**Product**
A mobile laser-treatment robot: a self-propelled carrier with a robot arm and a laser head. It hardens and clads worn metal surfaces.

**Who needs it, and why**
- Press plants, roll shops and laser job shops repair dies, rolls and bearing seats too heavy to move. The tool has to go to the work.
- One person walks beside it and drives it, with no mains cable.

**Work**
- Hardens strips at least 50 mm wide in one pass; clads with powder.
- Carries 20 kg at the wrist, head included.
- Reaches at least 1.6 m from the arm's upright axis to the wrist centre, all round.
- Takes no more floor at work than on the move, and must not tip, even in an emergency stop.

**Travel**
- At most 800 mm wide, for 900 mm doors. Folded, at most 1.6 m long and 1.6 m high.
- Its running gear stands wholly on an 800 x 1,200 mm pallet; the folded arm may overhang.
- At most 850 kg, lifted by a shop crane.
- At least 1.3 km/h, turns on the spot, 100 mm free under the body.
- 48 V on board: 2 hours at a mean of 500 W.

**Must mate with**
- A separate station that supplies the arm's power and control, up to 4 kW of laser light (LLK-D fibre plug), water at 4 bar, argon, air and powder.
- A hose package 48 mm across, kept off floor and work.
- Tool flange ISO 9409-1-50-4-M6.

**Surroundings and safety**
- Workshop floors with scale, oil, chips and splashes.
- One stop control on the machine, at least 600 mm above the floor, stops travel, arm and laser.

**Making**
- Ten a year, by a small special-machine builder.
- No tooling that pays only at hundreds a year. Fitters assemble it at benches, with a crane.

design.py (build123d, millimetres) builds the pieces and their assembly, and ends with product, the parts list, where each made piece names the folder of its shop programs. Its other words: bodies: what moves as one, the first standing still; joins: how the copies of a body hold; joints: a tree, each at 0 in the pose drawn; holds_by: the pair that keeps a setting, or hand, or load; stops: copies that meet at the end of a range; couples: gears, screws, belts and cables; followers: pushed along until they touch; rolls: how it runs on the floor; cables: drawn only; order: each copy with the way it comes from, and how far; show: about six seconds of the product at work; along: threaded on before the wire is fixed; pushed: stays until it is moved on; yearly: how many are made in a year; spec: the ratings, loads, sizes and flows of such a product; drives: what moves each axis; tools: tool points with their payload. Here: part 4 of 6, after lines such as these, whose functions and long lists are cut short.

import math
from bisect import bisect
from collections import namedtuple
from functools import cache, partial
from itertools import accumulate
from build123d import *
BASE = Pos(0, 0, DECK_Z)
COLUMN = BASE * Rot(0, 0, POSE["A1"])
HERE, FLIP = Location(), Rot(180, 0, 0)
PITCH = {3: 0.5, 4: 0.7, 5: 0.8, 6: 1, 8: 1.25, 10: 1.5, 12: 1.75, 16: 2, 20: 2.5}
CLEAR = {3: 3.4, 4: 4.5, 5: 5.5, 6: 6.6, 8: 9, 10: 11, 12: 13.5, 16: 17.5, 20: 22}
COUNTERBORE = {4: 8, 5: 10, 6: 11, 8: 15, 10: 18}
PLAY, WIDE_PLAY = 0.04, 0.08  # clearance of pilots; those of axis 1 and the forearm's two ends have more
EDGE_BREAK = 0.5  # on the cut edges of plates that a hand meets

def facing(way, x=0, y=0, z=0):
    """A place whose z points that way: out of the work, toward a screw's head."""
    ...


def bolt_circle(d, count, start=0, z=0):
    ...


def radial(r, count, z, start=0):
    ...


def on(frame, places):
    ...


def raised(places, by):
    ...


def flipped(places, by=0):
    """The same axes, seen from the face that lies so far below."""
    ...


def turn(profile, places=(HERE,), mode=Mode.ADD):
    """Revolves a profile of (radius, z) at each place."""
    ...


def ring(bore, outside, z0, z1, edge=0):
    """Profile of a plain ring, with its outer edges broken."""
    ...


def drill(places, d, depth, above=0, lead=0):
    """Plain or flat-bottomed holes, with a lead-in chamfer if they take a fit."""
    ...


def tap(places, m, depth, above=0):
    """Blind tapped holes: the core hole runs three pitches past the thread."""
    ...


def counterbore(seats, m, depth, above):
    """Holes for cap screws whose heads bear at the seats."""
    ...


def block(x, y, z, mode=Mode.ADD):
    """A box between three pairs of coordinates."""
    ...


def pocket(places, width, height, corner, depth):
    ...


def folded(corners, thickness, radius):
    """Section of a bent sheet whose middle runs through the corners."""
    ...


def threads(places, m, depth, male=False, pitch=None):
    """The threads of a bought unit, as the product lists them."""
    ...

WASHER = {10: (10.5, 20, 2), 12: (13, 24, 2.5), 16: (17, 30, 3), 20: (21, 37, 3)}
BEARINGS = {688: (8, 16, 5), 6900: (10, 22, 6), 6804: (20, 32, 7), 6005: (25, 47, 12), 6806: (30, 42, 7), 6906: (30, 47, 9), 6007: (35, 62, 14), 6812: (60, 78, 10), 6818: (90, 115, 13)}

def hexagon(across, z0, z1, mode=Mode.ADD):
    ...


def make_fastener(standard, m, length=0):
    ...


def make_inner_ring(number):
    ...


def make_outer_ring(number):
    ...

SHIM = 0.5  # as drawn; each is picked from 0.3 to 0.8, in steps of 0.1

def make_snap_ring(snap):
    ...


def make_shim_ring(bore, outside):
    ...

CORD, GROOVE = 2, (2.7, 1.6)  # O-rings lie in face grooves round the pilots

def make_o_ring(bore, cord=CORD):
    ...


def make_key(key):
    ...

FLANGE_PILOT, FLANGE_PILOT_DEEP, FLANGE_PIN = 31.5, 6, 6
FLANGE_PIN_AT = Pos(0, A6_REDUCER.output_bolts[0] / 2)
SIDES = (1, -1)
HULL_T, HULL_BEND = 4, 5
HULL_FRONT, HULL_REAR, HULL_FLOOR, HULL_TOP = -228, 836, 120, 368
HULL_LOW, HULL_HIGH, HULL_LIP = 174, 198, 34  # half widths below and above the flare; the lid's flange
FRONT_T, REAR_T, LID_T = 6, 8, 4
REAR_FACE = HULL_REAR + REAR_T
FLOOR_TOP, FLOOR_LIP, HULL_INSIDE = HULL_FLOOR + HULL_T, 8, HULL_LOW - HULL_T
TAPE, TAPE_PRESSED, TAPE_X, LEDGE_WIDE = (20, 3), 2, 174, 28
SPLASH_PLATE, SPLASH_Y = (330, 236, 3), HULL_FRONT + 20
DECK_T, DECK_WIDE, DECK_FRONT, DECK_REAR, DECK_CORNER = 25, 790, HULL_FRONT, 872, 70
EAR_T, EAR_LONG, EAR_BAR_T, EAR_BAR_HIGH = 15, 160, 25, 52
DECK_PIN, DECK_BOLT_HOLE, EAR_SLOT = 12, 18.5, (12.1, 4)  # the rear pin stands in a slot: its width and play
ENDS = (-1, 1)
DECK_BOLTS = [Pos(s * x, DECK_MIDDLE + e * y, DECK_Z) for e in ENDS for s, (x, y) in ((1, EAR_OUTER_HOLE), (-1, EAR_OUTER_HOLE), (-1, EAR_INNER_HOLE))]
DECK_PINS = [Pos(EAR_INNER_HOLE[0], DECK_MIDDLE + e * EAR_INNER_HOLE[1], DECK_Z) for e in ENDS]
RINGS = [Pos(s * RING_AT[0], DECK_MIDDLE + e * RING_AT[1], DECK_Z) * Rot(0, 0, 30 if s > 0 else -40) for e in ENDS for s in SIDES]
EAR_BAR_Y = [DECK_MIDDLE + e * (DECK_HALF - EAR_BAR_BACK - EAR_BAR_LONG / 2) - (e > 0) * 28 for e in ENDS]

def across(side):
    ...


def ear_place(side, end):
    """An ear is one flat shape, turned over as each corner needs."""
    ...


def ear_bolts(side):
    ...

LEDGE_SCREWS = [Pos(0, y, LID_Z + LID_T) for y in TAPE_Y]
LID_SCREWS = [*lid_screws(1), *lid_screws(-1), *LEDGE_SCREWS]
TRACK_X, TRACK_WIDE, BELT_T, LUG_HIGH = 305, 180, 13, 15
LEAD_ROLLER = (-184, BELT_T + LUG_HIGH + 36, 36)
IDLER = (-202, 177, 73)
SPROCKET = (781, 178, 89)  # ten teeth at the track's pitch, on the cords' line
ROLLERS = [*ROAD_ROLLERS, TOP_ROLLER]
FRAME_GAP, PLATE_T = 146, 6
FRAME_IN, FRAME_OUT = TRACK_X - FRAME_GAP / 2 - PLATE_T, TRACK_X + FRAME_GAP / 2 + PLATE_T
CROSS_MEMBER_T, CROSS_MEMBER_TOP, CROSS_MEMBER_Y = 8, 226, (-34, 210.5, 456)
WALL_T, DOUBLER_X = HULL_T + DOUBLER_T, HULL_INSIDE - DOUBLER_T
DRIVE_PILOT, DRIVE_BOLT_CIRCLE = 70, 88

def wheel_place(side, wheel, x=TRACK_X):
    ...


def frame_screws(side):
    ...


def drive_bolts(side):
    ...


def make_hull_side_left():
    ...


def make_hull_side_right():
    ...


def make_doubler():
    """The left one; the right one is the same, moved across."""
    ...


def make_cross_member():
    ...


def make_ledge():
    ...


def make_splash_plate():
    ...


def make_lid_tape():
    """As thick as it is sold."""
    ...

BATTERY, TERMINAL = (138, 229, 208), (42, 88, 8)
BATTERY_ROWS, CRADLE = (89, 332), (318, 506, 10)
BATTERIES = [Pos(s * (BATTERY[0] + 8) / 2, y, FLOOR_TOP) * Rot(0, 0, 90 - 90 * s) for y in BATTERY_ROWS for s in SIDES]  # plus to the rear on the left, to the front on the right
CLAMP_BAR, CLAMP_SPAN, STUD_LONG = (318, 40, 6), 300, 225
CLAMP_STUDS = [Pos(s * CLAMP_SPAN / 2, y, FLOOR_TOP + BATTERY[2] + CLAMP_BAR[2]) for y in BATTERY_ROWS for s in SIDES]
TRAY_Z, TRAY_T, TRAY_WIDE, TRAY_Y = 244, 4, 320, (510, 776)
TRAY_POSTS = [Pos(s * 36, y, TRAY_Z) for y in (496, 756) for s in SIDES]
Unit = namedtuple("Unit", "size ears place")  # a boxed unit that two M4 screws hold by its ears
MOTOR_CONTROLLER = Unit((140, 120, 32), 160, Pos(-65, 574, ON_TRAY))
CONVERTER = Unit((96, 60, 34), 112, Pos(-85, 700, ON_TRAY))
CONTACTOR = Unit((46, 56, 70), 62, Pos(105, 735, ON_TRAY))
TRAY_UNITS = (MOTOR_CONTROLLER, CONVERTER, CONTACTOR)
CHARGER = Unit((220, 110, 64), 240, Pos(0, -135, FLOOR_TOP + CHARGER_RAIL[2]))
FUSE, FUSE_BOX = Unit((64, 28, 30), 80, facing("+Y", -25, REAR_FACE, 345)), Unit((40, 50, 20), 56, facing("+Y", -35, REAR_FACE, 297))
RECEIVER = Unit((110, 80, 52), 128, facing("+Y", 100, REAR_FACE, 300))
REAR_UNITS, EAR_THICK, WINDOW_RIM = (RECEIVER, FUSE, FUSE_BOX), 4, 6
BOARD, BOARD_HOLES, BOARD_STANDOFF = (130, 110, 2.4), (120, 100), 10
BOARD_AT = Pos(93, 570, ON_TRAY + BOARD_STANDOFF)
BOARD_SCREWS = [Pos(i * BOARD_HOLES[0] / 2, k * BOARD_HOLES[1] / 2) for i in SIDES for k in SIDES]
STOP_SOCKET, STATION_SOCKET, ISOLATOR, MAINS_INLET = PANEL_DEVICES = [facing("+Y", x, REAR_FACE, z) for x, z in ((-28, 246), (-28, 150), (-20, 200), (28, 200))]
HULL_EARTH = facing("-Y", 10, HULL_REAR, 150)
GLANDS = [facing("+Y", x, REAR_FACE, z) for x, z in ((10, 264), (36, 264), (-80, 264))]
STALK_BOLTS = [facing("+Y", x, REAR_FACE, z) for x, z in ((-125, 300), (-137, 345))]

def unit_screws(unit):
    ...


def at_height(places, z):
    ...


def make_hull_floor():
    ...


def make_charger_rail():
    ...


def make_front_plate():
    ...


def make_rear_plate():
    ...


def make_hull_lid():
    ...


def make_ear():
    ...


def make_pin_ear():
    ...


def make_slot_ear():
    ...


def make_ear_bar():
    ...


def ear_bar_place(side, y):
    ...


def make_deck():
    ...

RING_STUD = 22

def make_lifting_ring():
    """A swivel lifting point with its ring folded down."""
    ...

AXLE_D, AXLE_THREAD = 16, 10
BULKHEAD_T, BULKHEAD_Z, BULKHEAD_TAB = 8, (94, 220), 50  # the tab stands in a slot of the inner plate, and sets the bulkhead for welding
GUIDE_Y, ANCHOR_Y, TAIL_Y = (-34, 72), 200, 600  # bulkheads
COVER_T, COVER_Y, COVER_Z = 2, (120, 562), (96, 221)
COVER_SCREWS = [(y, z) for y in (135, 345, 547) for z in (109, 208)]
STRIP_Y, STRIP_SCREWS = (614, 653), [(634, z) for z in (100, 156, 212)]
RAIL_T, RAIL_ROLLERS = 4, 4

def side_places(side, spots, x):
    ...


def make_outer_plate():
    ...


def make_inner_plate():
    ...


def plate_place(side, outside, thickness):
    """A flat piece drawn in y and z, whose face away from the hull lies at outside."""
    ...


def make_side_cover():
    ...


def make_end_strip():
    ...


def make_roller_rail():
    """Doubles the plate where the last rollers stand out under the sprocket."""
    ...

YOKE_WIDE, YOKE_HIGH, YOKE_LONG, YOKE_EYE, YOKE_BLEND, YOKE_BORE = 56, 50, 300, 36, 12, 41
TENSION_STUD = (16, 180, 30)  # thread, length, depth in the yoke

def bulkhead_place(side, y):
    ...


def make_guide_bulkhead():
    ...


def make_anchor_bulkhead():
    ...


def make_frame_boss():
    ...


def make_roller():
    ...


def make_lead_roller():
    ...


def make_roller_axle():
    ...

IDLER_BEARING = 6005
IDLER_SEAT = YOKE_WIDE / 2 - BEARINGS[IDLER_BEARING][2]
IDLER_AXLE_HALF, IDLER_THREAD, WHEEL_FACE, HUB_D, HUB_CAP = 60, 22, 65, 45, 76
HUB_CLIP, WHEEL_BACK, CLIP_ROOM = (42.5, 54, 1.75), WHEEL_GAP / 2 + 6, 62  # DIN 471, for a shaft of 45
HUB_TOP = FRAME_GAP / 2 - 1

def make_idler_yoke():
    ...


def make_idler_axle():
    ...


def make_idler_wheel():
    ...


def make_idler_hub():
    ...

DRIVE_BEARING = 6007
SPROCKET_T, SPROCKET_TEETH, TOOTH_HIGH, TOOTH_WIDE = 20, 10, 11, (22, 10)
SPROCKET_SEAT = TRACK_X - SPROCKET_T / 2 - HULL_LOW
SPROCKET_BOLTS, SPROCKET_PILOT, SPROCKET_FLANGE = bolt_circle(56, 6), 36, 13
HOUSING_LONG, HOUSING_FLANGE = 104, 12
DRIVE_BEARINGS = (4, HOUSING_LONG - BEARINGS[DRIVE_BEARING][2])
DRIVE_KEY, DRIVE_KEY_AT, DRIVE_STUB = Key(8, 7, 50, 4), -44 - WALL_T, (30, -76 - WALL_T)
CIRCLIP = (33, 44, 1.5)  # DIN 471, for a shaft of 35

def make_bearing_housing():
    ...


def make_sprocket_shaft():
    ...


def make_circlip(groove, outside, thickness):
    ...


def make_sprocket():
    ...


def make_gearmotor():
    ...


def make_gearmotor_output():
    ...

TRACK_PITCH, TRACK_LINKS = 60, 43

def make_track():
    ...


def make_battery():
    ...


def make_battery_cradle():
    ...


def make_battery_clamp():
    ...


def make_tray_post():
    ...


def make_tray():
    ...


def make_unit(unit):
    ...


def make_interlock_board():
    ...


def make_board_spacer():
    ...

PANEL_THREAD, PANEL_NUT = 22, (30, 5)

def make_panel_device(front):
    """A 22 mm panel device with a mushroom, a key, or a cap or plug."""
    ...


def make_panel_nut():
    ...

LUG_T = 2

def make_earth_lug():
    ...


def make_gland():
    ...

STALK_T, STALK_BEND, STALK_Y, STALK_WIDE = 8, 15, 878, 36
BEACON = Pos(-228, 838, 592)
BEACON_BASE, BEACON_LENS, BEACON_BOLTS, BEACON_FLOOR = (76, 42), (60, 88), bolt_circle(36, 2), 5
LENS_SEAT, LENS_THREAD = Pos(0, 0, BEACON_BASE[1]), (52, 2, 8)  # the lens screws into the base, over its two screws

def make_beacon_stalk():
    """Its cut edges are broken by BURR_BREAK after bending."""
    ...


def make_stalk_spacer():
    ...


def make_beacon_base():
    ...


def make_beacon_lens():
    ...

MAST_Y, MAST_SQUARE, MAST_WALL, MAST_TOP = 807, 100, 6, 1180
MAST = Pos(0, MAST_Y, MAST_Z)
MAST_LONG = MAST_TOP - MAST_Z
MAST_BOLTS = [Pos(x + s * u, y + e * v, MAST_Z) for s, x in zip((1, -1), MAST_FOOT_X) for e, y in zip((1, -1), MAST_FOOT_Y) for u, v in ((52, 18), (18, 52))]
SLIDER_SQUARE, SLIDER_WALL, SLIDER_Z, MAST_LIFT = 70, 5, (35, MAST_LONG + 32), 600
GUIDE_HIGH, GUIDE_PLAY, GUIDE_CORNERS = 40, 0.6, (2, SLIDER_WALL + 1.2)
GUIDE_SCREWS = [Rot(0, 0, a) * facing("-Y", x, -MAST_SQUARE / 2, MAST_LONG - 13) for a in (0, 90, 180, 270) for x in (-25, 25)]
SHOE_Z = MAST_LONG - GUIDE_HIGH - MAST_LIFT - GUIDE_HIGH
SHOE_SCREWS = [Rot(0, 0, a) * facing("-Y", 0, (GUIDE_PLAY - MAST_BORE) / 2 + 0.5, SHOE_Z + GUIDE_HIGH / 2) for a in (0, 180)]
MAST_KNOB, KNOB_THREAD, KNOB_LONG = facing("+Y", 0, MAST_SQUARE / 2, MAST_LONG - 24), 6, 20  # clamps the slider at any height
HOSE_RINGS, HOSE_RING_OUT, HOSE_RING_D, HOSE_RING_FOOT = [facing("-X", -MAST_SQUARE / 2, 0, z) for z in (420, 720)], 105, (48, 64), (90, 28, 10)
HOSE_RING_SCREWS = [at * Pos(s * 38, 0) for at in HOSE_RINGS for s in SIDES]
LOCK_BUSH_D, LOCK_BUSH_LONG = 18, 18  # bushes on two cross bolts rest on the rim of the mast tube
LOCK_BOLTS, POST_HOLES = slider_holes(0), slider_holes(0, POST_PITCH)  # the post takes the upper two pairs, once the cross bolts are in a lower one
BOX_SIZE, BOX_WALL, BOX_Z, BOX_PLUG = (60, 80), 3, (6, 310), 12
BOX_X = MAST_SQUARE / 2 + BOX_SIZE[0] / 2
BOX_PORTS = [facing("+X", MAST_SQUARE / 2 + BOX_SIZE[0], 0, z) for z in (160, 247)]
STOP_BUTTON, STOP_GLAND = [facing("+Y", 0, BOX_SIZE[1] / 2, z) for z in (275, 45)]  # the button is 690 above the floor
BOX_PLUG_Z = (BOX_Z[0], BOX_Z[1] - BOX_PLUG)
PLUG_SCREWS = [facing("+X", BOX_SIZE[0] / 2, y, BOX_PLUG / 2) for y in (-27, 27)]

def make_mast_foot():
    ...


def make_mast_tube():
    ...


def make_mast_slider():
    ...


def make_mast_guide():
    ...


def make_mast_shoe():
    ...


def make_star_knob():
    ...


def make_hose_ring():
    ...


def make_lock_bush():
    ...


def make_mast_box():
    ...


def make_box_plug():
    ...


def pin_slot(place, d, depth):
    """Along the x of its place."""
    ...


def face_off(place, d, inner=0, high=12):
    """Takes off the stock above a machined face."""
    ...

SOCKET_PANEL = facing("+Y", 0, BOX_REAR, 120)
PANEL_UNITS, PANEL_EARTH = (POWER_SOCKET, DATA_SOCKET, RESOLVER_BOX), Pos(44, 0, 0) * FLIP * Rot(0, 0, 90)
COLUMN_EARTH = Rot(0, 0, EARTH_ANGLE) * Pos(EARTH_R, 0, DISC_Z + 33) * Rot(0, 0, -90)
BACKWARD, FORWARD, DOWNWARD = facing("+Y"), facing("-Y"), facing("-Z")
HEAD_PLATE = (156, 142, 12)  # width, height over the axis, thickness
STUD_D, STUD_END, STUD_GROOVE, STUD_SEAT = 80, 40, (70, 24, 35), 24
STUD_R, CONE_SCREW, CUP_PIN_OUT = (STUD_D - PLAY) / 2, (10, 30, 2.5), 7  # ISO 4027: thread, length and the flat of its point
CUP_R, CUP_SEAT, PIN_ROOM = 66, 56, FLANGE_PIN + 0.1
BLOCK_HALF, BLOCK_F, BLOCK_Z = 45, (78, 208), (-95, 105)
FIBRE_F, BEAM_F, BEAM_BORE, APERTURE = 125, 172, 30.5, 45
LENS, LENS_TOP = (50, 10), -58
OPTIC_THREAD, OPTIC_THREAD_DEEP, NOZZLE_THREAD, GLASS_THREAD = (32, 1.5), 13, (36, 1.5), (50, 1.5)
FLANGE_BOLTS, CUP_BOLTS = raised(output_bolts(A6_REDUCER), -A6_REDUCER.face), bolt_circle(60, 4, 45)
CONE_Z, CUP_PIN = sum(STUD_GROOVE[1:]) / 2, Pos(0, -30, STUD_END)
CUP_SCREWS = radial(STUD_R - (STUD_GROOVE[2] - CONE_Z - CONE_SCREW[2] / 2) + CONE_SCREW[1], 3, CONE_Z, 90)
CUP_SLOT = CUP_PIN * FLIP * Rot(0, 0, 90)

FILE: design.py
CHANGER_STUD = [(0, 1 - FLANGE_PILOT_DEEP), (FLANGE_PILOT / 2 - 0.5, 1 - FLANGE_PILOT_DEEP), (FLANGE_PILOT / 2 - PLAY / 2, 1.5 - FLANGE_PILOT_DEEP), (FLANGE_PILOT / 2 - PLAY / 2, HEAD_PLATE[2]), (STUD_R, HEAD_PLATE[2]),
                (STUD_R, STUD_GROOVE[1]), (STUD_GROOVE[0] / 2, STUD_GROOVE[1]), (STUD_GROOVE[0] / 2, STUD_GROOVE[2] - STUD_R + STUD_GROOVE[0] / 2), (STUD_R, STUD_GROOVE[2]), (STUD_R, STUD_END - 1),
                (STUD_D / 2 - 1, STUD_END), (0, STUD_END)]
CHANGER_CUP = [(0, STUD_END), (STUD_D / 2, STUD_END), (STUD_D / 2, HEAD_PLATE[2] + 3), (STUD_D / 2 + 1, HEAD_PLATE[2] + 2), (CUP_R - 2, HEAD_PLATE[2] + 2), (CUP_R, HEAD_PLATE[2] + 4), (CUP_R, 46), (BLOCK_HALF - 1, BLOCK_F[0]),
               (BEAM_BORE / 2 - 0.1, BLOCK_F[0]), (BEAM_BORE / 2 - 0.1, BLOCK_F[0] + 3.5), (BEAM_BORE / 2 - 0.6, BLOCK_F[0] + 4), (0, BLOCK_F[0] + 4)]


def make_head_plate():
    width, top, thick = HEAD_PLATE
    with BuildPart() as part:
        with BuildSketch() as outline:
            Circle(width / 2)
            Rectangle(width, top, align=(Align.CENTER, Align.MIN))
            fillet(outline.vertices().group_by(Axis.Y)[-1], 5)
        extrude(amount=thick)
        drill([Pos(0, 0, thick)], FLANGE_PILOT + 0.5, thick)
        drill(raised([*FLANGE_BOLTS, FLANGE_PIN_AT], thick), CLEAR[6], thick)
        drill([Pos(s * 45, 108, thick) for s in SIDES], 32, thick)  # for the hoses
    return part.part


def make_changer_stud():
    with BuildPart() as part:
        turn(CHANGER_STUD)
        counterbore(raised(FLANGE_BOLTS, STUD_SEAT), 6, STUD_SEAT - HEAD_PLATE[2], STUD_END)
        drill([CUP_PIN], FLANGE_PIN, STUD_END - HEAD_PLATE[2])
        drill([FLANGE_PIN_AT * Pos(0, 0, STUD_END)], PIN_ROOM, STUD_END - HEAD_PLATE[2])
    return part.part


def make_changer_cup():
    with BuildPart() as part:
        turn(CHANGER_CUP)
        counterbore(flipped(raised(CUP_BOLTS, CUP_SEAT)), 8, BLOCK_F[0] - CUP_SEAT, CUP_SEAT - STUD_END)
        drill(CUP_SCREWS, CONE_SCREW[0], 28, above=2)
        pin_slot(CUP_SLOT, FLANGE_PIN, CUP_PIN_OUT + 1)
    return part.part


def make_cone_screw():
    m, long, point_d = CONE_SCREW
    with BuildPart() as part:
        turn([(0, -long), (point_d / 2, -long), (m / 2, (m - point_d) / 2 - long), (m / 2, 0), (0, 0)])
        hexagon(m / 2, -0.45 * m, 0, Mode.SUBTRACT)
    return part.part


FIBRE, BEAM = Pos(0, -FIBRE_F, 0), Pos(0, -BEAM_F, 0)
BLOCK_TOP, BLOCK_BOTTOM = Pos(0, 0, BLOCK_Z[1]), Pos(0, 0, BLOCK_Z[0]) * FLIP
FOLD_AT, GALVO_AT = facing("-X", -BLOCK_HALF, -FIBRE_F), facing("+X", BLOCK_HALF, -BEAM_F)
FOLD_D, GALVO_D, MIRROR_DEEP, OPTIC_FLANGE = 40, 44, 66, 6
FOLD_SCREWS, GALVO_SCREWS, BARREL_SCREWS = bolt_circle(50, 4, 45), bolt_circle(54, 4, 45), bolt_circle(66, 4, 45)
SHROUD_T, SHROUD_BEND, SHROUD_Z = 2, 6, (-118, 212)
SHROUD_HALF, SHROUD_F, SHROUD_FACET = 93, (80, 228), 36
SHROUD_SECTION = [(s * x, -f) for s, order in ((-1, 1), (1, -1)) for x, f in [(SHROUD_HALF, SHROUD_F[0]), (SHROUD_HALF, SHROUD_F[1] - SHROUD_FACET), (SHROUD_HALF - SHROUD_FACET, SHROUD_F[1])][::order]]
SHROUD_POSTS = [facing(across(s), s * BLOCK_HALF, -112, z) for s in SIDES for z in (90, -78)]
SHROUD_GAP = SHROUD_HALF - SHROUD_T / 2 - BLOCK_HALF
CLAMP_RODS = [Pos(x, -f, BLOCK_Z[1]) for x, f in ((-28, 95), (0, 91), (28, 95))]
# The hose clamps lie on the fibre's axis and are split there: with their caps off, the fibre's plug goes straight into its socket
CLAMP_Z, CLAMP_HIGH, CLAMP_HALF, CLAMP_F, HOSE_D = 260, 28, 42, (80, 205), 48
CLAMP_CORNER, CLAMP_EDGE, ROD_SEAT = 8, 1.5, CLAMP_HIGH - 6.5
NOSE_HALF, NOSE_CORNER, NOSE_BLEND = 30, 6, 10
SPLIT_SCREWS, SPLIT_GRIP, SPLIT_THREAD = [facing("-Y", s * 35.5, -FIBRE_F, CLAMP_HIGH / 2) for s in SIDES], 10, 12
HEAD_ROOM = (36, 14, 2.5, 11.5)  # for the heads of the cap's screws: length, height, corner, depth
HEAD_ROOMS = [facing(across(s), s * CLAMP_HALF, -FIBRE_F - SPLIT_GRIP - HEAD_ROOM[0] / 2, CLAMP_HIGH / 2) for s in SIDES]
# The outer screws push the jaw against the hose; the middle one is threaded into it, keeps it on their tips and draws it back. With no hose in, it stands at the end of its travel
JAW, JAW_F, JAW_CORNER, JAW_SQUEEZE = (HOSE_D - 0.4, 39, 22), 180, 4.5, 2
JAW_SCREWS = [facing("-Y", k * 18, -JAW_F, CLAMP_HIGH / 2) for k in (-1, 0, 1)]
PUSH_SCREWS, DRAW_SCREW = JAW_SCREWS[::2], JAW_SCREWS[1:2]
JAW_TRAVEL, JAW_WALL, JAW_SOCKET, DRAW_THREAD = 4, 20, 6, 13
PUSH_THREAD, PUSH_ROOM = 10, 2  # the outer screws' thread in the cap, and the room left under their heads
JAW_ROOM = (HOSE_D, 2 * (JAW_F - FIBRE_F), JAW_CORNER)
JAW_AT, JAW_HOLLOW = Pos(0, JAW_TRAVEL + JAW[1] / 2 - JAW_F, CLAMP_HIGH / 2), Pos(0, JAW_SQUEEZE - FIBRE_F, CLAMP_HIGH / 2)
# Water in, powder, purge and shielding gas, and water out; the hose package plugs onto these. The powder's coupling has no valve, which it would jam
COUPLINGS = [Pos(-36, -122 - 25 * k, BLOCK_Z[1]) * Rot(0, 0, 90) for k in range(4)]
POWDER_COUPLING = COUPLINGS[1]
WATER_PORTS = [Pos(s * 7.5, 0, 22) * Rot(0, 0, 90 + 90 * s) for s in SIDES]
HEAD_SOCKET = Unit((34, 34, 30), 50, facing("+X", BLOCK_HALF, -BEAM_F, 72))


def make_optics_block():
    with BuildPart() as part:
        block((-BLOCK_HALF, BLOCK_HALF), [-f for f in BLOCK_F], BLOCK_Z)
        drill([FIBRE * BLOCK_TOP, BEAM * BLOCK_TOP], BEAM_BORE, BLOCK_Z[1])
        drill([FIBRE * BLOCK_TOP, BEAM * BLOCK_TOP], OPTIC_THREAD[0], OPTIC_THREAD_DEEP)
        drill([BEAM * BLOCK_BOTTOM], APERTURE, -BLOCK_Z[0])
        drill([BEAM * BLOCK_BOTTOM], LENS[0], LENS_TOP - BLOCK_Z[0], lead=0.5)
        drill([facing("+Y", 0, -BLOCK_F[0])], BEAM_BORE, BEAM_F - BLOCK_F[0])
        drill([FOLD_AT], FOLD_D, MIRROR_DEEP, lead=0.5)
        drill([GALVO_AT], GALVO_D, MIRROR_DEEP, lead=0.5)
        tap(on(FORWARD, flipped(raised(CUP_BOLTS, BLOCK_F[0]))), 8, 15)
        tap(on(FOLD_AT, FOLD_SCREWS) + on(GALVO_AT, GALVO_SCREWS) + unit_screws(HEAD_SOCKET), 4, 8)
        tap(on(BEAM * BLOCK_BOTTOM, BARREL_SCREWS), 5, 12)
        tap(SHROUD_POSTS, 6, 11)
        tap(CLAMP_RODS, 8, 15)
        tap(COUPLINGS, 5, 8)
    return part.part


def make_head_socket():
    """An angled flange socket, whose mouth looks up between block and shroud."""
    with BuildPart() as part:
        add(make_unit(HEAD_SOCKET))
        turn([(0, -2), (11.5, -2), (11.5, 14), (9.5, 14), (9.5, 2), (0, 2)], [facing("+Y", 0, HEAD_SOCKET.size[1] / 2, 16)])
    return part.part


def make_collimator():
    """With its fibre socket on top."""
    with BuildPart() as part:
        turn([(12, -10), (OPTIC_THREAD[0] / 2, -10), (OPTIC_THREAD[0] / 2, 0), (19, 0), (19, 62), (14, 68), (14, 78), (17, 78), (17, 96), (6, 96), (6, 60), (0, 60), (0, -4), (12, -4)])
    return part.part


def make_pyrometer():
    with BuildPart() as part:
        turn([(0, -10), (OPTIC_THREAD[0] / 2, -10), (OPTIC_THREAD[0] / 2, 0), (19, 0), (19, 64), (7, 68), (7, 80), (0, 80)])
    return part.part


def make_fold_mirror():
    with BuildPart() as part:
        turn([(0, 1 - MIRROR_DEEP), (FOLD_D / 2, 1 - MIRROR_DEEP), (FOLD_D / 2, 0), (30, 0), (30, OPTIC_FLANGE), (15, OPTIC_FLANGE), (15, 22), (0, 22)])
        with Locations(Pos(0, 0, -MIRROR_DEEP) * Rot(0, 0, 45)):  # the mirror's face, which turns the beam forward
            Box(FOLD_D, 2 * FOLD_D, 2 * (MIRROR_DEEP - BLOCK_HALF), align=(Align.MAX, Align.CENTER, Align.MIN), mode=Mode.SUBTRACT)
        drill(raised(FOLD_SCREWS, OPTIC_FLANGE), CLEAR[4], OPTIC_FLANGE)
        drill(WATER_PORTS, 5, 7)
    return part.part


def make_galvanometer():
    with BuildPart() as part:
        turn([(0, -20), (GALVO_D / 2, -20), (GALVO_D / 2, 0), (32, 0), (32, OPTIC_FLANGE), (19, OPTIC_FLANGE), (19, 38), (0, 38)])
        drill(flipped([HERE], 20), 8.06, 50)
        turn(ring(0, 20.08, -10.04, 20.04), mode=Mode.SUBTRACT)
        drill(raised(GALVO_SCREWS, OPTIC_FLANGE), CLEAR[4], OPTIC_FLANGE)
    return part.part


def make_scan_mirror():
    with BuildPart() as part:
        turn(ring(0, 8, -30, 28))
        turn(ring(0, 20, -10, 20))
        with BuildSketch(Plane((0, 0, -BLOCK_HALF), (1, 1, 0), (1, -1, 0))):
            RectangleRounded(38, 34, 10)
        extrude(amount=-4)  # its face lies on the shaft's axis
    return part.part


# Barrel, collar and nozzle, along the beam. The barrel's spigot holds the lens through an O-ring.
# With the collar on, for cladding, the closed room takes argon only: 15 l/min purge the cover glass and leave through the inner cone as the shielding gas, and 5 l/min carry the powder into the collar.
# With the collar off, for hardening, which needs neither, the station shuts its powder feeder, and only then does the collar's sensor let the station purge the open barrel with air
BARREL_WEB, BARREL_END, OPTIC_R, BARREL_BORE = BLOCK_Z[0] - 20, -164, 52, 84
BARREL_TOP, GLASS_CORE, GLASS_THREAD_DEEP, ORIFICE = LENS_TOP - LENS[1] - GROOVE[1], GLASS_THREAD[0] - GLASS_THREAD[1], 10, 6
GLASS_SEAT = Pos(0, 0, BARREL_WEB) * FLIP
COLLAR_TOP, COLLAR_END, NOZZLE_TIP = BARREL_END + 12, -222, -246
COLLAR_SCREWS = flipped(bolt_circle(94, 4, 45, BARREL_END))
GAS_PORT, COLLAR_PORT, PORT_SEAT = radial(OPTIC_R, 1, -138, 165)[0], facing("+Y", 0, 31.5, -183) * Rot(0, 0, 90), 12
SENSOR, SENSOR_AT, THERMAL_SWITCH_AT = (8, 1, OPTIC_R - BARREL_BORE / 2 - 0.5), facing("+Y", 0, OPTIC_R, BARREL_END + 7), facing("+Y", 0, OPTIC_R, -134)  # thread, pitch, depth
# Water from the fold mirror runs both ways round the barrel, under a jacket with two O-rings; it takes the heat of nozzle, collar and block
JACKET_BORE, JACKET_END, CHANNEL_D, CHANNEL_Z, JACKET_SEAL_Z = 94, -121, 80, (-103, -113), (-99, -117)
JACKET_PORTS, JACKET_LAND = radial(OPTIC_R, 2, sum(CHANNEL_Z) / 2), (JACKET_BORE - WIDE_PLAY) / 2
WATER_JACKET = [(JACKET_BORE / 2, JACKET_END + 1), *ring(JACKET_BORE + 2, 2 * OPTIC_R, JACKET_END, BLOCK_Z[0] - 0.1, 0.5)[:-1], (JACKET_BORE / 2, BLOCK_Z[0] - 0.1)]


def groove(floor, top, bottom):
    return [(JACKET_LAND, bottom), (floor, bottom), (floor, top), (JACKET_LAND, top)]


SEAL_GROOVES = [groove(JACKET_BORE / 2 - GROOVE[1], z + GROOVE[0] / 2, z - GROOVE[0] / 2) for z in JACKET_SEAL_Z]
LENS_BARREL = [(APERTURE / 2, BARREL_TOP), (APERTURE / 2, BARREL_WEB + 14), (GLASS_CORE / 2, BARREL_WEB + 14), (GLASS_CORE / 2, BARREL_WEB), (BARREL_BORE / 2, BARREL_WEB), (BARREL_BORE / 2, BARREL_END),
               (OPTIC_R - 0.5, BARREL_END), (OPTIC_R, BARREL_END + 0.5), (OPTIC_R, JACKET_END), (JACKET_LAND, JACKET_END), *SEAL_GROOVES[1], *groove(CHANNEL_D / 2, *CHANNEL_Z), *SEAL_GROOVES[0],
               (JACKET_LAND, BLOCK_Z[0] - 0.5), (JACKET_LAND - 0.5, BLOCK_Z[0]), ((LENS[0] - WIDE_PLAY) / 2, BLOCK_Z[0]), ((LENS[0] - WIDE_PLAY) / 2, BARREL_TOP - 0.5), (LENS[0] / 2 - 0.5, BARREL_TOP)]
COLLAR_MOUTHS = [Pos(0, 0, COLLAR_END) * FLIP, Pos(0, 0, COLLAR_TOP)]  # threaded for the nozzle and the inner cone
COLLAR_FLANGE, COLLAR_THREAD_DEEP, COLLAR_CORE = 8, 14, NOZZLE_THREAD[0] - NOZZLE_THREAD[1]
COLLAR = [(COLLAR_CORE / 2, COLLAR_END), (30, COLLAR_END), (31, -216), (33, -215), (33, -200), (30, -197), (37, BARREL_END - COLLAR_FLANGE), (OPTIC_R - 1, BARREL_END - COLLAR_FLANGE), (OPTIC_R, BARREL_END - COLLAR_FLANGE + 1),
          (OPTIC_R, BARREL_END), (BARREL_BORE / 2 - 0.1, BARREL_END), (BARREL_BORE / 2 - 0.1, COLLAR_TOP - 0.5), (BARREL_BORE / 2 - 0.6, COLLAR_TOP), (COLLAR_CORE / 2, COLLAR_TOP)]


def stud(m, pitch, long, z=0, way=-1):
    """The steps of a threaded end that starts at a shoulder at z, with its relief and lead."""
    relief = 2 if pitch <= 1 else 3.15
    return [(r, z + way * s) for r, s in ((m / 2 - 0.8 * pitch, 0), (m / 2 - 0.8 * pitch, relief), (m / 2, relief), (m / 2, long - 0.8 * pitch), (m / 2 - 0.8 * pitch, long))]


# The inner cone keeps the powder out of the beam's bore. The powder spreads round it and leaves by the ring gap between cone and nozzle, which aims at the focus
POWDER_GAP, POWDER_ANGLE, THROAT_Z, CONE_MOUTH = 0.5, 7, NOZZLE_TIP + 6, NOZZLE_TIP + 17
NOZZLE_R, NOZZLE_STUD, FUNNEL_R = 21, 11, 16
CONE_TOP, CONE_R, CONE_SHOULDER, CONE_STEP = COLLAR_TOP + 6, 15.5, COLLAR_END + 15, COLLAR_END + 5
CONE_BORES = ((20, CONE_TOP, CONE_SHOULDER), (12, CONE_SHOULDER, CONE_STEP), (7, CONE_STEP, CONE_MOUTH))  # diameter and both ends
SPANNER_HOLES, SPANNER_HOLE = bolt_circle(31, 2, 0, CONE_TOP), (4, 4)  # for a pin spanner


def taper(z, gap=0):
    """A corner of the nozzle's taper, or of the cone that stands so far inside it."""
    return ORIFICE / 2 + (z - THROAT_Z) * math.tan(math.radians(POWDER_ANGLE)) - gap, z


NOZZLE = [(ORIFICE / 2, NOZZLE_TIP), (3.5, NOZZLE_TIP), (NOZZLE_R, COLLAR_END - 1), (NOZZLE_R, COLLAR_END), *stud(*NOZZLE_THREAD, NOZZLE_STUD, COLLAR_END, 1),
          (FUNNEL_R, COLLAR_END + NOZZLE_STUD), taper(COLLAR_END), taper(THROAT_Z)]
INNER_CONE = [taper(CONE_MOUTH, POWDER_GAP), taper(COLLAR_END, POWDER_GAP), (CONE_R, CONE_SHOULDER), (CONE_R, COLLAR_TOP - NOZZLE_STUD), *reversed(stud(*NOZZLE_THREAD, NOZZLE_STUD, COLLAR_TOP)),
              (NOZZLE_R, COLLAR_TOP), (NOZZLE_R, CONE_TOP), *[(d / 2, z) for d, *ends in CONE_BORES for z in ends]]
ROD_LONG = CLAMP_Z - BLOCK_Z[1]
CLAMP_ROD = [(0, -12), *reversed(stud(8, PITCH[8], 12)), (8, 0), (8, ROD_LONG), (0, ROD_LONG)]
SHROUD_POST = [(0, -9), *reversed(stud(6, PITCH[6], 9)), (7, 0), (7, SHROUD_GAP), (0, SHROUD_GAP)]


def make_lens_barrel():
    with BuildPart() as part:
        turn(LENS_BARREL)
        drill(raised(BARREL_SCREWS, BLOCK_Z[0]), CLEAR[5], BLOCK_Z[0] - BARREL_WEB)
        tap(COLLAR_SCREWS, 4, 9)
        drill([GAS_PORT], 5, 12)
        drill([GLASS_SEAT], GLASS_THREAD[0], GLASS_THREAD_DEEP)
        drill([SENSOR_AT], SENSOR[0], 12)
        tap([THERMAL_SWITCH_AT], 4, 5.5)
    return part.part


def make_water_jacket():
    with BuildPart() as part:
        turn(WATER_JACKET)
        drill(JACKET_PORTS, 5, 7)
    return part.part


def make_proximity_switch():
    """With its lock nut."""
    with BuildPart() as part:
        turn(ring(0, SENSOR[0], -SENSOR[2], 20))
        hexagon(13, 0, 4)
    return part.part


def make_thermal_switch():
    with BuildPart() as part:
        turn([(0, -4), (2, -4), (2, 0), (7, 0), (7, 13), (0, 13)])
        hexagon(16, 0, 4)
    return part.part


def make_collar():
    with BuildPart() as part:
        turn(COLLAR)
        drill(COLLAR_MOUTHS, NOZZLE_THREAD[0], COLLAR_THREAD_DEEP)
        counterbore(raised(COLLAR_SCREWS, 4), 4, 4, 6)
        face_off(COLLAR_PORT, PORT_SEAT)
        drill([COLLAR_PORT], 5, 16)
    return part.part


def make_nozzle():
    with BuildPart() as part:
        turn(NOZZLE)
    return part.part


def make_inner_cone():
    with BuildPart() as part:
        turn(INNER_CONE)
        drill(SPANNER_HOLES, *SPANNER_HOLE)
    return part.part


def make_focus_lens():
    with BuildPart() as part:
        turn(ring(0, LENS[0] - 0.1, -LENS[1], 0, 0.5))
    return part.part


def make_cover_glass():
    """In its screw-in cell."""
    clear, r = APERTURE / 2, GLASS_THREAD[0] / 2
    with BuildPart() as part:
        turn([(clear, -8), (r, -8), (r, 0), (r + 3, 0), (r + 3, 6), (clear, 6), (clear, 3), (0, 3), (0, 0), (clear, 0)])
    return part.part


ELBOW_MOUTH = (18, 12)  # out from the stud, and up


def make_tube_elbow():
    with BuildPart() as part:
        turn([(0, -5), (2.5, -5), (2.5, 0), (5, 0), (5, 18), (0, 18)])
        turn(ring(0, 11, 0, ELBOW_MOUTH[0], 1), [facing("+Y", 0, 0, ELBOW_MOUTH[1])])
    return part.part


def make_hose_coupling():
    with BuildPart() as part:
        add(make_tube_elbow())
        turn([(0, 0), (7, 0), (7, 24), (4, 26), (4, 32), (3, 33), (4, 35), (3, 40), (0, 40)])
    return part.part


def make_clamp_rod():
    with BuildPart() as part:
        turn(CLAMP_ROD)
        tap([Pos(0, 0, ROD_LONG)], 6, 14)
    return part.part


def make_shroud_post():
    with BuildPart() as part:
        turn(SHROUD_POST)
        tap([Pos(0, 0, SHROUD_GAP)], 5, 12)
    return part.part


def make_thumb_screw():
    with BuildPart() as part:
        turn([(0, -10), (2.5, -10), (2.5, 0), (5, 0), (5, 13), (7.5, 13), (7.5, 20), (0, 20)])
    return part.part


def make_shroud():
    with BuildPart() as part:
        extrude(Pos(0, 0, SHROUD_Z[0]) * folded(SHROUD_SECTION, SHROUD_T, SHROUD_BEND), SHROUD_Z[1] - SHROUD_Z[0], dir=(0, 0, 1))
        rims, ends = part.faces().filter_by(Axis.Z), part.faces().filter_by(Axis.Y).group_by(Axis.Y)[-1]
        chamfer({*rims.edges(), *ends.edges()}, EDGE_BREAK)
        drill(raised(SHROUD_POSTS, SHROUD_GAP + SHROUD_T), CLEAR[5], SHROUD_T)
    return part.part


def make_hose_clamp():
    """The saddle, which stands on the rods."""
    with BuildPart() as part:
        block((-CLAMP_HALF, CLAMP_HALF), (-CLAMP_F[0], -FIBRE_F), (0, CLAMP_HIGH))
        fillet(part.edges().filter_by(Axis.Z).group_by(Axis.Y)[-1], CLAMP_CORNER)
        chamfer(part.edges().filter_by(Plane.XY), CLAMP_EDGE)
        drill([FIBRE * Pos(0, 0, CLAMP_HIGH)], HOSE_D, CLAMP_HIGH)
        counterbore(at_height(CLAMP_RODS, ROD_SEAT), 6, CLAMP_HIGH, 7)
        tap(SPLIT_SCREWS, 5, SPLIT_THREAD)
    return part.part


def make_clamp_cap():
    with BuildPart() as part:
        with BuildSketch() as outline:
            with Locations(FIBRE):
                Circle(CLAMP_HALF)
                RectangleRounded(2 * NOSE_HALF, 2 * (CLAMP_F[1] - FIBRE_F), NOSE_CORNER)
                Rectangle(2 * CLAMP_HALF, CLAMP_F[1], align=(Align.CENTER, Align.MIN), mode=Mode.SUBTRACT)
            fillet(outline.vertices().group_by(Axis.Y)[-2], NOSE_BLEND)
        extrude(amount=CLAMP_HIGH)
        chamfer(part.edges().filter_by(Plane.XY), CLAMP_EDGE)
        pocket([FIBRE * Pos(0, 0, CLAMP_HIGH)], *JAW_ROOM, CLAMP_HIGH)
        pocket(HEAD_ROOMS, *HEAD_ROOM)
        drill(flipped(SPLIT_SCREWS), CLEAR[5], SPLIT_GRIP)
        drill(raised(PUSH_SCREWS, PUSH_THREAD), 5, PUSH_THREAD + 1)
        drill(raised(PUSH_SCREWS, JAW_WALL), CLEAR[5], JAW_WALL - PUSH_THREAD)
        drill(raised(PUSH_SCREWS, JAW_WALL), COUNTERBORE[5], PUSH_ROOM)
        drill(raised(DRAW_SCREW, JAW_WALL), CLEAR[5], JAW_WALL)
        drill(raised(JAW_SCREWS, CLAMP_F[1] - JAW_F), COUNTERBORE[5], CLAMP_F[1] - JAW_F - JAW_WALL)
    return part.part


def make_clamp_jaw():
    with BuildPart() as part:
        with Locations(JAW_AT):
            Box(*JAW)
        fillet(part.edges().filter_by(Axis.Z).group_by(Axis.Y)[0], JAW_CORNER)
        drill([JAW_HOLLOW], HOSE_D, JAW[2], above=JAW[2])
        drill(raised(PUSH_SCREWS, -JAW_TRAVEL), CLEAR[5], JAW_SOCKET)
        tap(raised(DRAW_SCREW, -JAW_TRAVEL), 5, DRAW_THREAD)
    return part.part


# ================================================================ Parts list
Entry = namedtuple("Entry", "make body places listed")  # body: one for all copies, or one for each
STEEL, STRONG_STEEL, IRON, GEAR_STEEL, SHAFT_STEEL, GROUND_STEEL = "mild steel S235", "structural steel S355", "cast iron", "case-hardening steel 16MnCr5", "steel C45", "hardened shaft steel"
ALLOY, EXTRUDED, SHEET, CAST, ACETAL = "aluminium 6061-T6", "aluminium 6063-T6", "aluminium 5052-H32", "aluminium A356", "acetal (POM)"
RED, BLACK, WHITE, BRIGHT, ZINC, DARK = "#e81010 paint", "#141416 paint", "#eeeeea plastic", "aluminium", "zinc steel", "blackened steel"
GREY, SHIM_STEEL = "#5c6064 paint", "stainless steel 304"
HANDS = {1: "left", -1: "right"}


def made(make, body, places, material, finish, **more):
    return Entry(make, body, places, {"folder": make.__name__.removeprefix("make_"), "material": material, "finish": finish, **more})


def bought(make, body, places, name, grams, finish="steel", material="steel", **more):
    return Entry(make, body, places, {"bought": name, "grams": grams, "finish": finish, "material": material, **more})


def standard(body, places, norm, m, length=0, finish=ZINC):
    name = f"{norm} {'' if norm == 'ISO2338' else 'M'}{m}" + (f"x{length}" if length else "")
    return Entry(partial(make_fastener, norm, m, length), body, places, {"bought": name, "finish": "steel" if norm == "ISO2338" else finish})


def cap_screws(body, places, m, length, finish=ZINC):
    return standard(body, places, "ISO4762", m, length, finish)


def o_ring(body, place, pilot):
    return Entry(partial(make_o_ring, pilot + 1), body, [place * lift(GROOVE[1] / 2)], {"bought": f"ORING {pilot + 1}x{CORD}", "material": "rubber NBR"})


def keys(body, places, key, shaft, z):
    seats = [at * Pos(shaft / 2 - key.depth, 0, z) for at in places]
    return bought(partial(make_key, key), body, seats, f"parallel key DIN 6885 A {key.width}x{key.height}x{key.length}", round(key.width * key.height * key.length / 145, 1))


def bearing(name, number, inner_body, outer_body, places):
    grams = {6806: 26, 6906: 45, 6007: 155, 6812: 104, 6818: 280}.get(number)
    listed = lambda share: {"bought": f"sealed ball bearing {number}-2RS", "grams": round(share * grams), "material": "bearing steel 100Cr6", "finish": "steel"} if grams else {"bought": f"BEARING {number}"}
    return {f"{name} inner ring": Entry(partial(make_inner_ring, number), inner_body, places, listed(0.35)),
            f"{name} outer ring": Entry(partial(make_outer_ring, number), outer_body, places, listed(0.65))}


def unit(size, name, grams, finish="dark grey plastic", frame=HERE, body="hull"):
    return bought(partial(make_unit, size), body, [frame * size.place], name, grams, finish, "ABS")


def by_side(what, count=1):
    return [f"{HANDS[side]} {what}" for side in SIDES for _ in range(count)]


def both(places):
    """places gives those of one side."""
    return [at for side in SIDES for at in places(side)]


def each_on(frames, places):
    return [frame * at for frame in frames for at in places]


def lift(z):
    return Pos(0, 0, z)

DRIVES, IDLERS = [wheel_place(side, SPROCKET, HULL_LOW) for side in SIDES], [wheel_place(side, IDLER) for side in SIDES]
AXLES = both(lambda side: [wheel_place(side, wheel) for wheel in (LEAD_ROLLER, *ROLLERS)])
ROLLER_BODIES = [f"{HANDS[side]} roller {k + 1}" for side in SIDES for k in range(len(ROLLERS))]
YOKE_ENDS = each_on(IDLERS, [facing("+X", YOKE_LONG - TENSION_STUD[2] + TENSION_STUD[1])])
EAR_BOLTS = both(ear_bolts)
PANEL_AT, BOX_AT = BASE * SOCKET_PANEL, MAST * Pos(BOX_X, 0, 0)
EARTH_POINTS, EARTH_BODIES = [HULL_EARTH, PANEL_AT * PANEL_EARTH, COLUMN * COLUMN_EARTH], ["hull", "hull", "column"]


def panel_device(front, place, name, grams, finish):
    return bought(partial(make_panel_device, front), "hull", [place], name, grams, finish, "PA6", threads=threads([HERE], PANEL_THREAD, 16, True, 1.5))


def snap_ring(body, places, snap):
    name = f"snap ring {'SW' if snap.groove < snap.seat else 'SB'} {snap.seat}x{snap.thick}"
    return bought(partial(make_snap_ring, snap), body, places, name, round(abs(snap.edge**2 - snap.groove**2) * snap.thick / 165, 1), DARK, "spring steel", flexible=True)


def shim_ring(body, places, bore, outside):
    return bought(partial(make_shim_ring, bore, outside), body, places, f"steel shim ring {bore}x{outside}x{SHIM}", round((outside**2 - bore**2) * SHIM / 162, 1))


def circlip(body, places, shaft, sizes, grams):
    return bought(partial(make_circlip, *sizes), body, places, f"circlip DIN 471 {shaft}x{sizes[2]}", grams, DARK, "spring steel", flexible=True)


PARTS = {
    # Hull and deck
    "Hull floor": made(make_hull_floor, "hull", [HERE], STEEL, RED),
    "Hull side left": made(make_hull_side_left, "hull", [HERE], STEEL, RED),
    "Hull side right": made(make_hull_side_right, "hull", [HERE], STEEL, RED),
    "Front plate": made(make_front_plate, "hull", [HERE], STEEL, RED),
    "Rear plate": made(make_rear_plate, "hull", [HERE], STEEL, RED),
    "Doubler": made(make_doubler, "hull", [HERE, Pos(-DOUBLER_X - HULL_INSIDE, 0, 0)], STEEL, RED),
    "Cross member": made(make_cross_member, "hull", [facing("-Y", 0, y) for y in CROSS_MEMBER_Y], STEEL, RED),
    "Ledge": made(make_ledge, "hull", at_height(LEDGE_SCREWS, HULL_TOP), STEEL, RED),
    "Splash plate": made(make_splash_plate, "hull", [facing("-Y", 0, SPLASH_Y, FLOOR_TOP)], STEEL, RED),
    "Lid tape": bought(make_lid_tape, "hull", [HERE], f"self-adhesive closed-cell EPDM foam tape {TAPE[0]} x {TAPE[1]}", 25, "black rubber", "foam"),
    "Hull lid": made(make_hull_lid, "hull", [HERE], SHEET, GREY),
    "Lid screw": standard("hull", LID_SCREWS, "ISO10642", 4, 12),
    "Pin ear": made(make_pin_ear, "hull", [ear_place(1, -1)], STEEL, RED),
    "Slot ear": made(make_slot_ear, "hull", [ear_place(1, 1)], STEEL, RED),
    "Ear": made(make_ear, "hull", [ear_place(-1, end) for end in ENDS], STEEL, RED),
    "Ear bar": made(make_ear_bar, "hull", both(lambda side: [ear_bar_place(side, y) for y in EAR_BAR_Y]), STEEL, RED),
    "Ear screw": cap_screws("hull", EAR_BOLTS, 10, 45),
    "Ear nut": standard("hull", flipped(EAR_BOLTS, EAR_BAR_T + HULL_T), "ISO7040", 10),
    "Deck": made(make_deck, "hull", [HERE], STEEL, RED),
    "Front deck pin": standard("hull", raised(DECK_PINS[:1], -DECK_T - EAR_T), "ISO2338", DECK_PIN, 40),
    "Rear deck pin": standard("hull", raised(DECK_PINS[1:], -DECK_T - EAR_T), "ISO2338", DECK_PIN, 60),
    "Deck washer": standard("hull", DECK_BOLTS, "ISO7089", 16),
    "Deck bolt": standard("hull", raised(DECK_BOLTS, WASHER[16][2]), "ISO4017", 16, 45),
    "Lifting ring": bought(make_lifting_ring, "hull", RINGS, "swivel lifting point M16, 1.6 t", 500, RED, threads=threads([HERE], 16, RING_STUD, True)),
    # Track frames
    "Inner plate": made(make_inner_plate, "hull", [plate_place(side, FRAME_IN + PLATE_T, PLATE_T) for side in SIDES], STEEL, RED),
    "Outer plate": made(make_outer_plate, "hull", [plate_place(side, FRAME_OUT, PLATE_T) for side in SIDES], STEEL, RED),
    "Guide bulkhead": made(make_guide_bulkhead, "hull", both(lambda side: [bulkhead_place(side, y) for y in GUIDE_Y]), STEEL, RED),
    "Anchor bulkhead": made(make_anchor_bulkhead, "hull", both(lambda side: [bulkhead_place(side, y) for y in (ANCHOR_Y, TAIL_Y)]), STEEL, RED),
    "Roller rail": made(make_roller_rail, "hull", [plate_place(side, FRAME_OUT + RAIL_T, RAIL_T) for side in SIDES], STEEL, RED),
    "Frame boss": made(make_frame_boss, "hull", raised(both(frame_screws), -WALL_T), STEEL, RED),
    "Frame washer": standard("hull", both(frame_screws), "ISO7089", 12),
    "Frame screw": cap_screws("hull", raised(both(frame_screws), WASHER[12][2]), 12, 35),
    "Side cover": made(make_side_cover, "hull", [plate_place(side, FRAME_OUT + COVER_T, COVER_T) for side in SIDES], STEEL, RED),
    "End strip": made(make_end_strip, "hull", [plate_place(side, FRAME_OUT + COVER_T, COVER_T) for side in SIDES], STEEL, RED),
    "Side cover screw": standard("hull", both(lambda side: side_places(side, COVER_SCREWS + STRIP_SCREWS, FRAME_OUT + COVER_T)), "ISO7380", 5, 8),
    "Lead roller": made(make_lead_roller, by_side("lead roller"), [wheel_place(side, LEAD_ROLLER) for side in SIDES], ACETAL, WHITE),
    "Roller": made(make_roller, ROLLER_BODIES, both(lambda side: [wheel_place(side, wheel) for wheel in ROLLERS]), ACETAL, WHITE),
    "Roller axle": made(make_roller_axle, "hull", AXLES, "stainless steel 303", "stainless steel"),
    "Axle nut": standard("hull", flipped(AXLES, FRAME_GAP / 2 + PLATE_T), "ISO7040", AXLE_THREAD),
    "Idler yoke": made(make_idler_yoke, "hull", IDLERS, ALLOY, BRIGHT),
    **bearing("Idler bearing", IDLER_BEARING, by_side("idler", 2), "hull", each_on(IDLERS, [lift(IDLER_SEAT), FLIP * lift(IDLER_SEAT)])),
    "Idler axle": made(make_idler_axle, by_side("idler"), IDLERS, SHAFT_STEEL, ZINC),
    "Idler hub": made(make_idler_hub, by_side("idler", 2), each_on(IDLERS, [HERE, FLIP]), ALLOY, BRIGHT),
    "Idler wheel": made(make_idler_wheel, by_side("idler", 2), each_on(IDLERS, [HERE, FLIP]), ACETAL, WHITE),
    "Hub circlip": circlip(by_side("idler", 2), each_on(IDLERS, [lift(WHEEL_BACK), FLIP * lift(WHEEL_BACK)]), HUB_D, HUB_CLIP, 7),
    "Idler screw": standard(by_side("idler", 2), each_on(IDLERS, [lift(HUB_TOP), FLIP * lift(HUB_TOP)]), "ISO10642", 10, 30),
    "Tension stud": standard("hull", YOKE_ENDS, "ROD", *TENSION_STUD[:2]),
    "Stud lock nut": standard("hull", each_on(IDLERS, [facing("+X", YOKE_LONG)]), "ISO4032", TENSION_STUD[0]),
    "Tension nut": standard("hull", [facing("-Y", side * TRACK_X, ANCHOR_Y - BULKHEAD_T, IDLER[1]) for side in SIDES], "ISO4032", TENSION_STUD[0]),
    "Tension lock nut": standard("hull", [facing("+Y", side * TRACK_X, ANCHOR_Y, IDLER[1]) for side in SIDES], "ISO4032", TENSION_STUD[0]),
    "Track": bought(make_track, "hull", [facing("+X", side * TRACK_X) for side in SIDES], f"rubber track {TRACK_WIDE}x{TRACK_PITCH}x{TRACK_LINKS}, steel corded", 26000, "#3c3e40 rubber", "rubber"),
    # Track drives; with the sprockets' screws out, the machine can be towed against its closed brakes
    "Gearmotor": bought(make_gearmotor, "hull", raised(DRIVES, -WALL_T), GEARMOTOR := "DC motor 48 V 800 W with right-angle gearbox 70:1, with 6 N m brake 24 V and encoder", 13000, BLACK,
                        threads=threads(bolt_circle(DRIVE_BOLT_CIRCLE, 4, 45), 8, 16)),
    "Gearmotor output": bought(make_gearmotor_output, by_side("sprocket"), raised(DRIVES, -WALL_T), GEARMOTOR, 1600),
    "Bearing housing": made(make_bearing_housing, "hull", DRIVES, STEEL, ZINC),
    **bearing("Drive bearing", DRIVE_BEARING, by_side("sprocket", 2), "hull", each_on(DRIVES, [lift(z) for z in DRIVE_BEARINGS])),
    "Sprocket shaft": made(make_sprocket_shaft, by_side("sprocket"), DRIVES, "alloy steel 42CrMo4", "blackened steel"),
    "Circlip": circlip(by_side("sprocket"), raised(DRIVES, DRIVE_BEARINGS[0]), BEARINGS[DRIVE_BEARING][0], CIRCLIP, 4),
    "Drive key": keys(by_side("sprocket"), DRIVES, DRIVE_KEY, DRIVE_STUB[0], DRIVE_KEY_AT),
    "Drive screw": cap_screws("hull", raised(both(drive_bolts), HOUSING_FLANGE), 8, 40),
    "Sprocket": made(make_sprocket, by_side("sprocket"), raised(DRIVES, SPROCKET_SEAT), STRONG_STEEL, BLACK),
    "Sprocket screw": cap_screws(by_side("sprocket", len(SPROCKET_BOLTS)), each_on(DRIVES, raised(SPROCKET_BOLTS, SPROCKET_SEAT + SPROCKET_T)), 8, 30),
    # Supply and control of the carrier
    "Battery": bought(make_battery, "hull", BATTERIES, "AGM battery 12 V 55 Ah", 17000, "dark grey plastic", "ABS"),
    "Battery cradle": made(make_battery_cradle, "hull", [HERE], STEEL, RED, threads=threads(at_height(CLAMP_STUDS, FLOOR_TOP + CRADLE[2]), 8, CRADLE[2])),
    "Battery stud": standard("hull", at_height(CLAMP_STUDS, FLOOR_TOP + 1 + STUD_LONG), "ROD", 8, STUD_LONG),
    "Battery clamp": made(make_battery_clamp, "hull", [Pos(0, y, FLOOR_TOP + BATTERY[2]) for y in BATTERY_ROWS], STEEL, ZINC),
    "Clamp nut": standard("hull", CLAMP_STUDS, "ISO7040", 8),
    "Tray post": made(make_tray_post, "hull", TRAY_POSTS, ALLOY, BRIGHT),
    "Post screw": cap_screws("hull", flipped(at_height(TRAY_POSTS, HULL_FLOOR)), 6, 16),
    "Tray": made(make_tray, "hull", [HERE], SHEET, BRIGHT),
    "Tray screw": cap_screws("hull", raised(TRAY_POSTS, TRAY_T), 6, 16),
    "Motor controller": unit(MOTOR_CONTROLLER, "two-channel motor controller 48 V, 2 x 60 A, with safe torque off and brake relay", 650, BRIGHT),
    "Converter": unit(CONVERTER, "DC-DC converter 48 V to 24 V, 6 A", 300, BRIGHT),
    "Contactor": unit(CONTACTOR, "main contactor 48 V 125 A, coil 24 V, with mirror contact", 430),
    "Charger rail": made(make_charger_rail, "hull", unit_screws(CHARGER), STEEL, RED),
    "Charger": unit(CHARGER, "battery charger 230 V to 48 V, 8 A, IP66, with drive inhibit contact", 1900, BRIGHT),
    "Unit screw": cap_screws("hull", raised([at for size in (*TRAY_UNITS, CHARGER) for at in unit_screws(size)], EAR_THICK), 4, 8),
    "Fuse": unit(FUSE, "strip fuse 100 A 58 V in its sealed bulkhead holder", 90),
    "Fuse box": unit(FUSE_BOX, "sealed bulkhead fuse box 58 V, two ways: 15 A and 10 A", 50),
    "Fuse screw": cap_screws("hull", raised(unit_screws(FUSE) + unit_screws(FUSE_BOX), EAR_THICK), 4, 10),
    "Receiver": unit(RECEIVER, "safety radio receiver 24 V, 433 MHz, with two stop relays", 450),
    "Receiver screw": cap_screws("hull", raised(unit_screws(RECEIVER), EAR_THICK), 4, 10),
    "Board spacer": bought(make_board_spacer, "hull", on(BOARD_AT, BOARD_SCREWS), f"nylon spacer 6 x 3.2 x {BOARD_STANDOFF}", 0.2, WHITE, "PA6"),
    "Interlock board": made(make_interlock_board, "hull", [BOARD_AT], "FR4", "green plastic"),
    "Board screw": cap_screws("hull", on(BOARD_AT, raised(BOARD_SCREWS, BOARD[2])), 3, 16),
    "Stop button": panel_device("mushroom", BOX_AT * STOP_BUTTON, "emergency stop button 22 mm, 4 NC, 24 V 3 A", 70, "red plastic"),
    "Stop socket": panel_device("cap", STOP_SOCKET, "keyed panel socket with its plug, 8 poles, 60 V 5 A", 45, "black plastic"),
    "Station socket": panel_device("cap", STATION_SOCKET, "keyed panel socket with bridging cap, 6 poles, 60 V 5 A", 45, "black plastic"),
    "Isolator": panel_device("key", ISOLATOR, "battery isolator switch 48 V 150 A, with key", 140, "black plastic"),
    "Mains inlet": panel_device("cap", MAINS_INLET, "panel inlet 230 V 10 A, 2 poles and earth, with 4 A fuse and cap", 45, "black plastic"),
    "Panel nut": bought(make_panel_nut, "hull", flipped(PANEL_DEVICES, REAR_T) + flipped([BOX_AT * STOP_BUTTON], BOX_WALL), "panel nut M22x1.5", 8, "black plastic", "PA6",
                        threads=threads([FLIP], PANEL_THREAD, PANEL_NUT[1], pitch=1.5)),
    "Earth lug": bought(make_earth_lug, EARTH_BODIES, EARTH_POINTS, "ring terminal M4, 2.5 mm2, with toothed washer", 1.5, "steel", "copper"),
    "Earth screw": cap_screws(EARTH_BODIES, raised(EARTH_POINTS, LUG_T), 4, 6),
    "Gland": Entry(make_gland, "hull", [*GLANDS, BOX_AT * STOP_GLAND], {"bought": "GLAND M12"}),
    # Beacon
    "Stalk spacer": made(make_stalk_spacer, "hull", STALK_BOLTS, ALLOY, BLACK),
    "Beacon stalk": made(make_beacon_stalk, "hull", [HERE], STRONG_STEEL, BLACK),
    "Stalk screw": cap_screws("hull", raised(STALK_BOLTS, STALK_Y + STALK_T - REAR_FACE), 8, 50),
    "Beacon base": bought(make_beacon_base, "hull", [BEACON], LAMP := "LED flashing beacon 24 V 6 W", 120, "black plastic", "ABS",
                          threads=threads([LENS_SEAT], LENS_THREAD[0], LENS_THREAD[2] + 1, pitch=LENS_THREAD[1])),
    "Beacon lens": bought(make_beacon_lens, "hull", [BEACON], LAMP, 60, "#ffa010 plastic", "PC", threads=threads([LENS_SEAT], LENS_THREAD[0], LENS_THREAD[2], True, LENS_THREAD[1])),
    "Beacon screw": cap_screws("hull", on(BEACON, raised(BEACON_BOLTS, BEACON_FLOOR)), 5, 12),
    # Mast
    "Mast foot": made(make_mast_foot, "hull", [HERE], ALLOY, BRIGHT),
    "Mast tube": made(make_mast_tube, "hull", [MAST], EXTRUDED, BRIGHT, threads=threads([MAST_KNOB], KNOB_THREAD, MAST_WALL)),
    "Mast screw": cap_screws("hull", MAST_BOLTS, 10, 35),
    "Mast slider": made(make_mast_slider, "mast slider", [MAST], EXTRUDED, BRIGHT),
    "Mast shoe": made(make_mast_shoe, "mast slider", [MAST * lift(SHOE_Z)], ACETAL, WHITE),
    "Shoe screw": standard("mast slider", on(MAST, SHOE_SCREWS), "ISO10642", 5, 16),
    "Mast guide": made(make_mast_guide, "hull", [MAST * lift(MAST_LONG - GUIDE_HIGH)], ACETAL, WHITE),
    "Guide screw": standard("hull", on(MAST, GUIDE_SCREWS), "ISO10642", 4, 14),
    "Mast clamp screw": bought(make_star_knob, "hull", [MAST * MAST_KNOB * lift(KNOB_LONG - (MAST_SQUARE - SLIDER_SQUARE) / 2)], f"star knob M{KNOB_THREAD}x{KNOB_LONG}", 16, "black plastic", threads=threads([HERE], KNOB_THREAD, KNOB_LONG, True)),
    "Lock bush": made(make_lock_bush, "mast slider", on(MAST, LOCK_BOLTS + flipped(LOCK_BOLTS, SLIDER_SQUARE)), "stainless steel 303", "stainless steel"),
    "Lock bolt": cap_screws("mast slider", on(MAST, flipped(LOCK_BOLTS, SLIDER_SQUARE + LOCK_BUSH_LONG)), 10, 120),
    "Lock nut": standard("mast slider", on(MAST, raised(LOCK_BOLTS, LOCK_BUSH_LONG)), "ISO4032", 10),
    "Hose ring": bought(make_hose_ring, "hull", on(MAST, HOSE_RINGS), f"hinged conduit holder {HOSE_RING_D[0]} on a stand-off foot", 150, "black plastic", "PA6"),
    "Hose ring screw": cap_screws("hull", on(MAST, raised(HOSE_RING_SCREWS, HOSE_RING_FOOT[2])), 5, 16),
    "Mast box": made(make_mast_box, "hull", [BOX_AT], EXTRUDED, BRIGHT),
    "Box screw": cap_screws("hull", on(MAST, raised(BOX_PORTS, BOX_WALL - BOX_SIZE[0])), 5, 8),
    "Box plug": made(make_box_plug, "hull", [BOX_AT * lift(z) for z in BOX_PLUG_Z], ALLOY, BRIGHT),
    "Plug screw": standard("hull", each_on([BOX_AT * lift(z) for z in BOX_PLUG_Z], PLUG_SCREWS), "ISO10642", 4, 10),
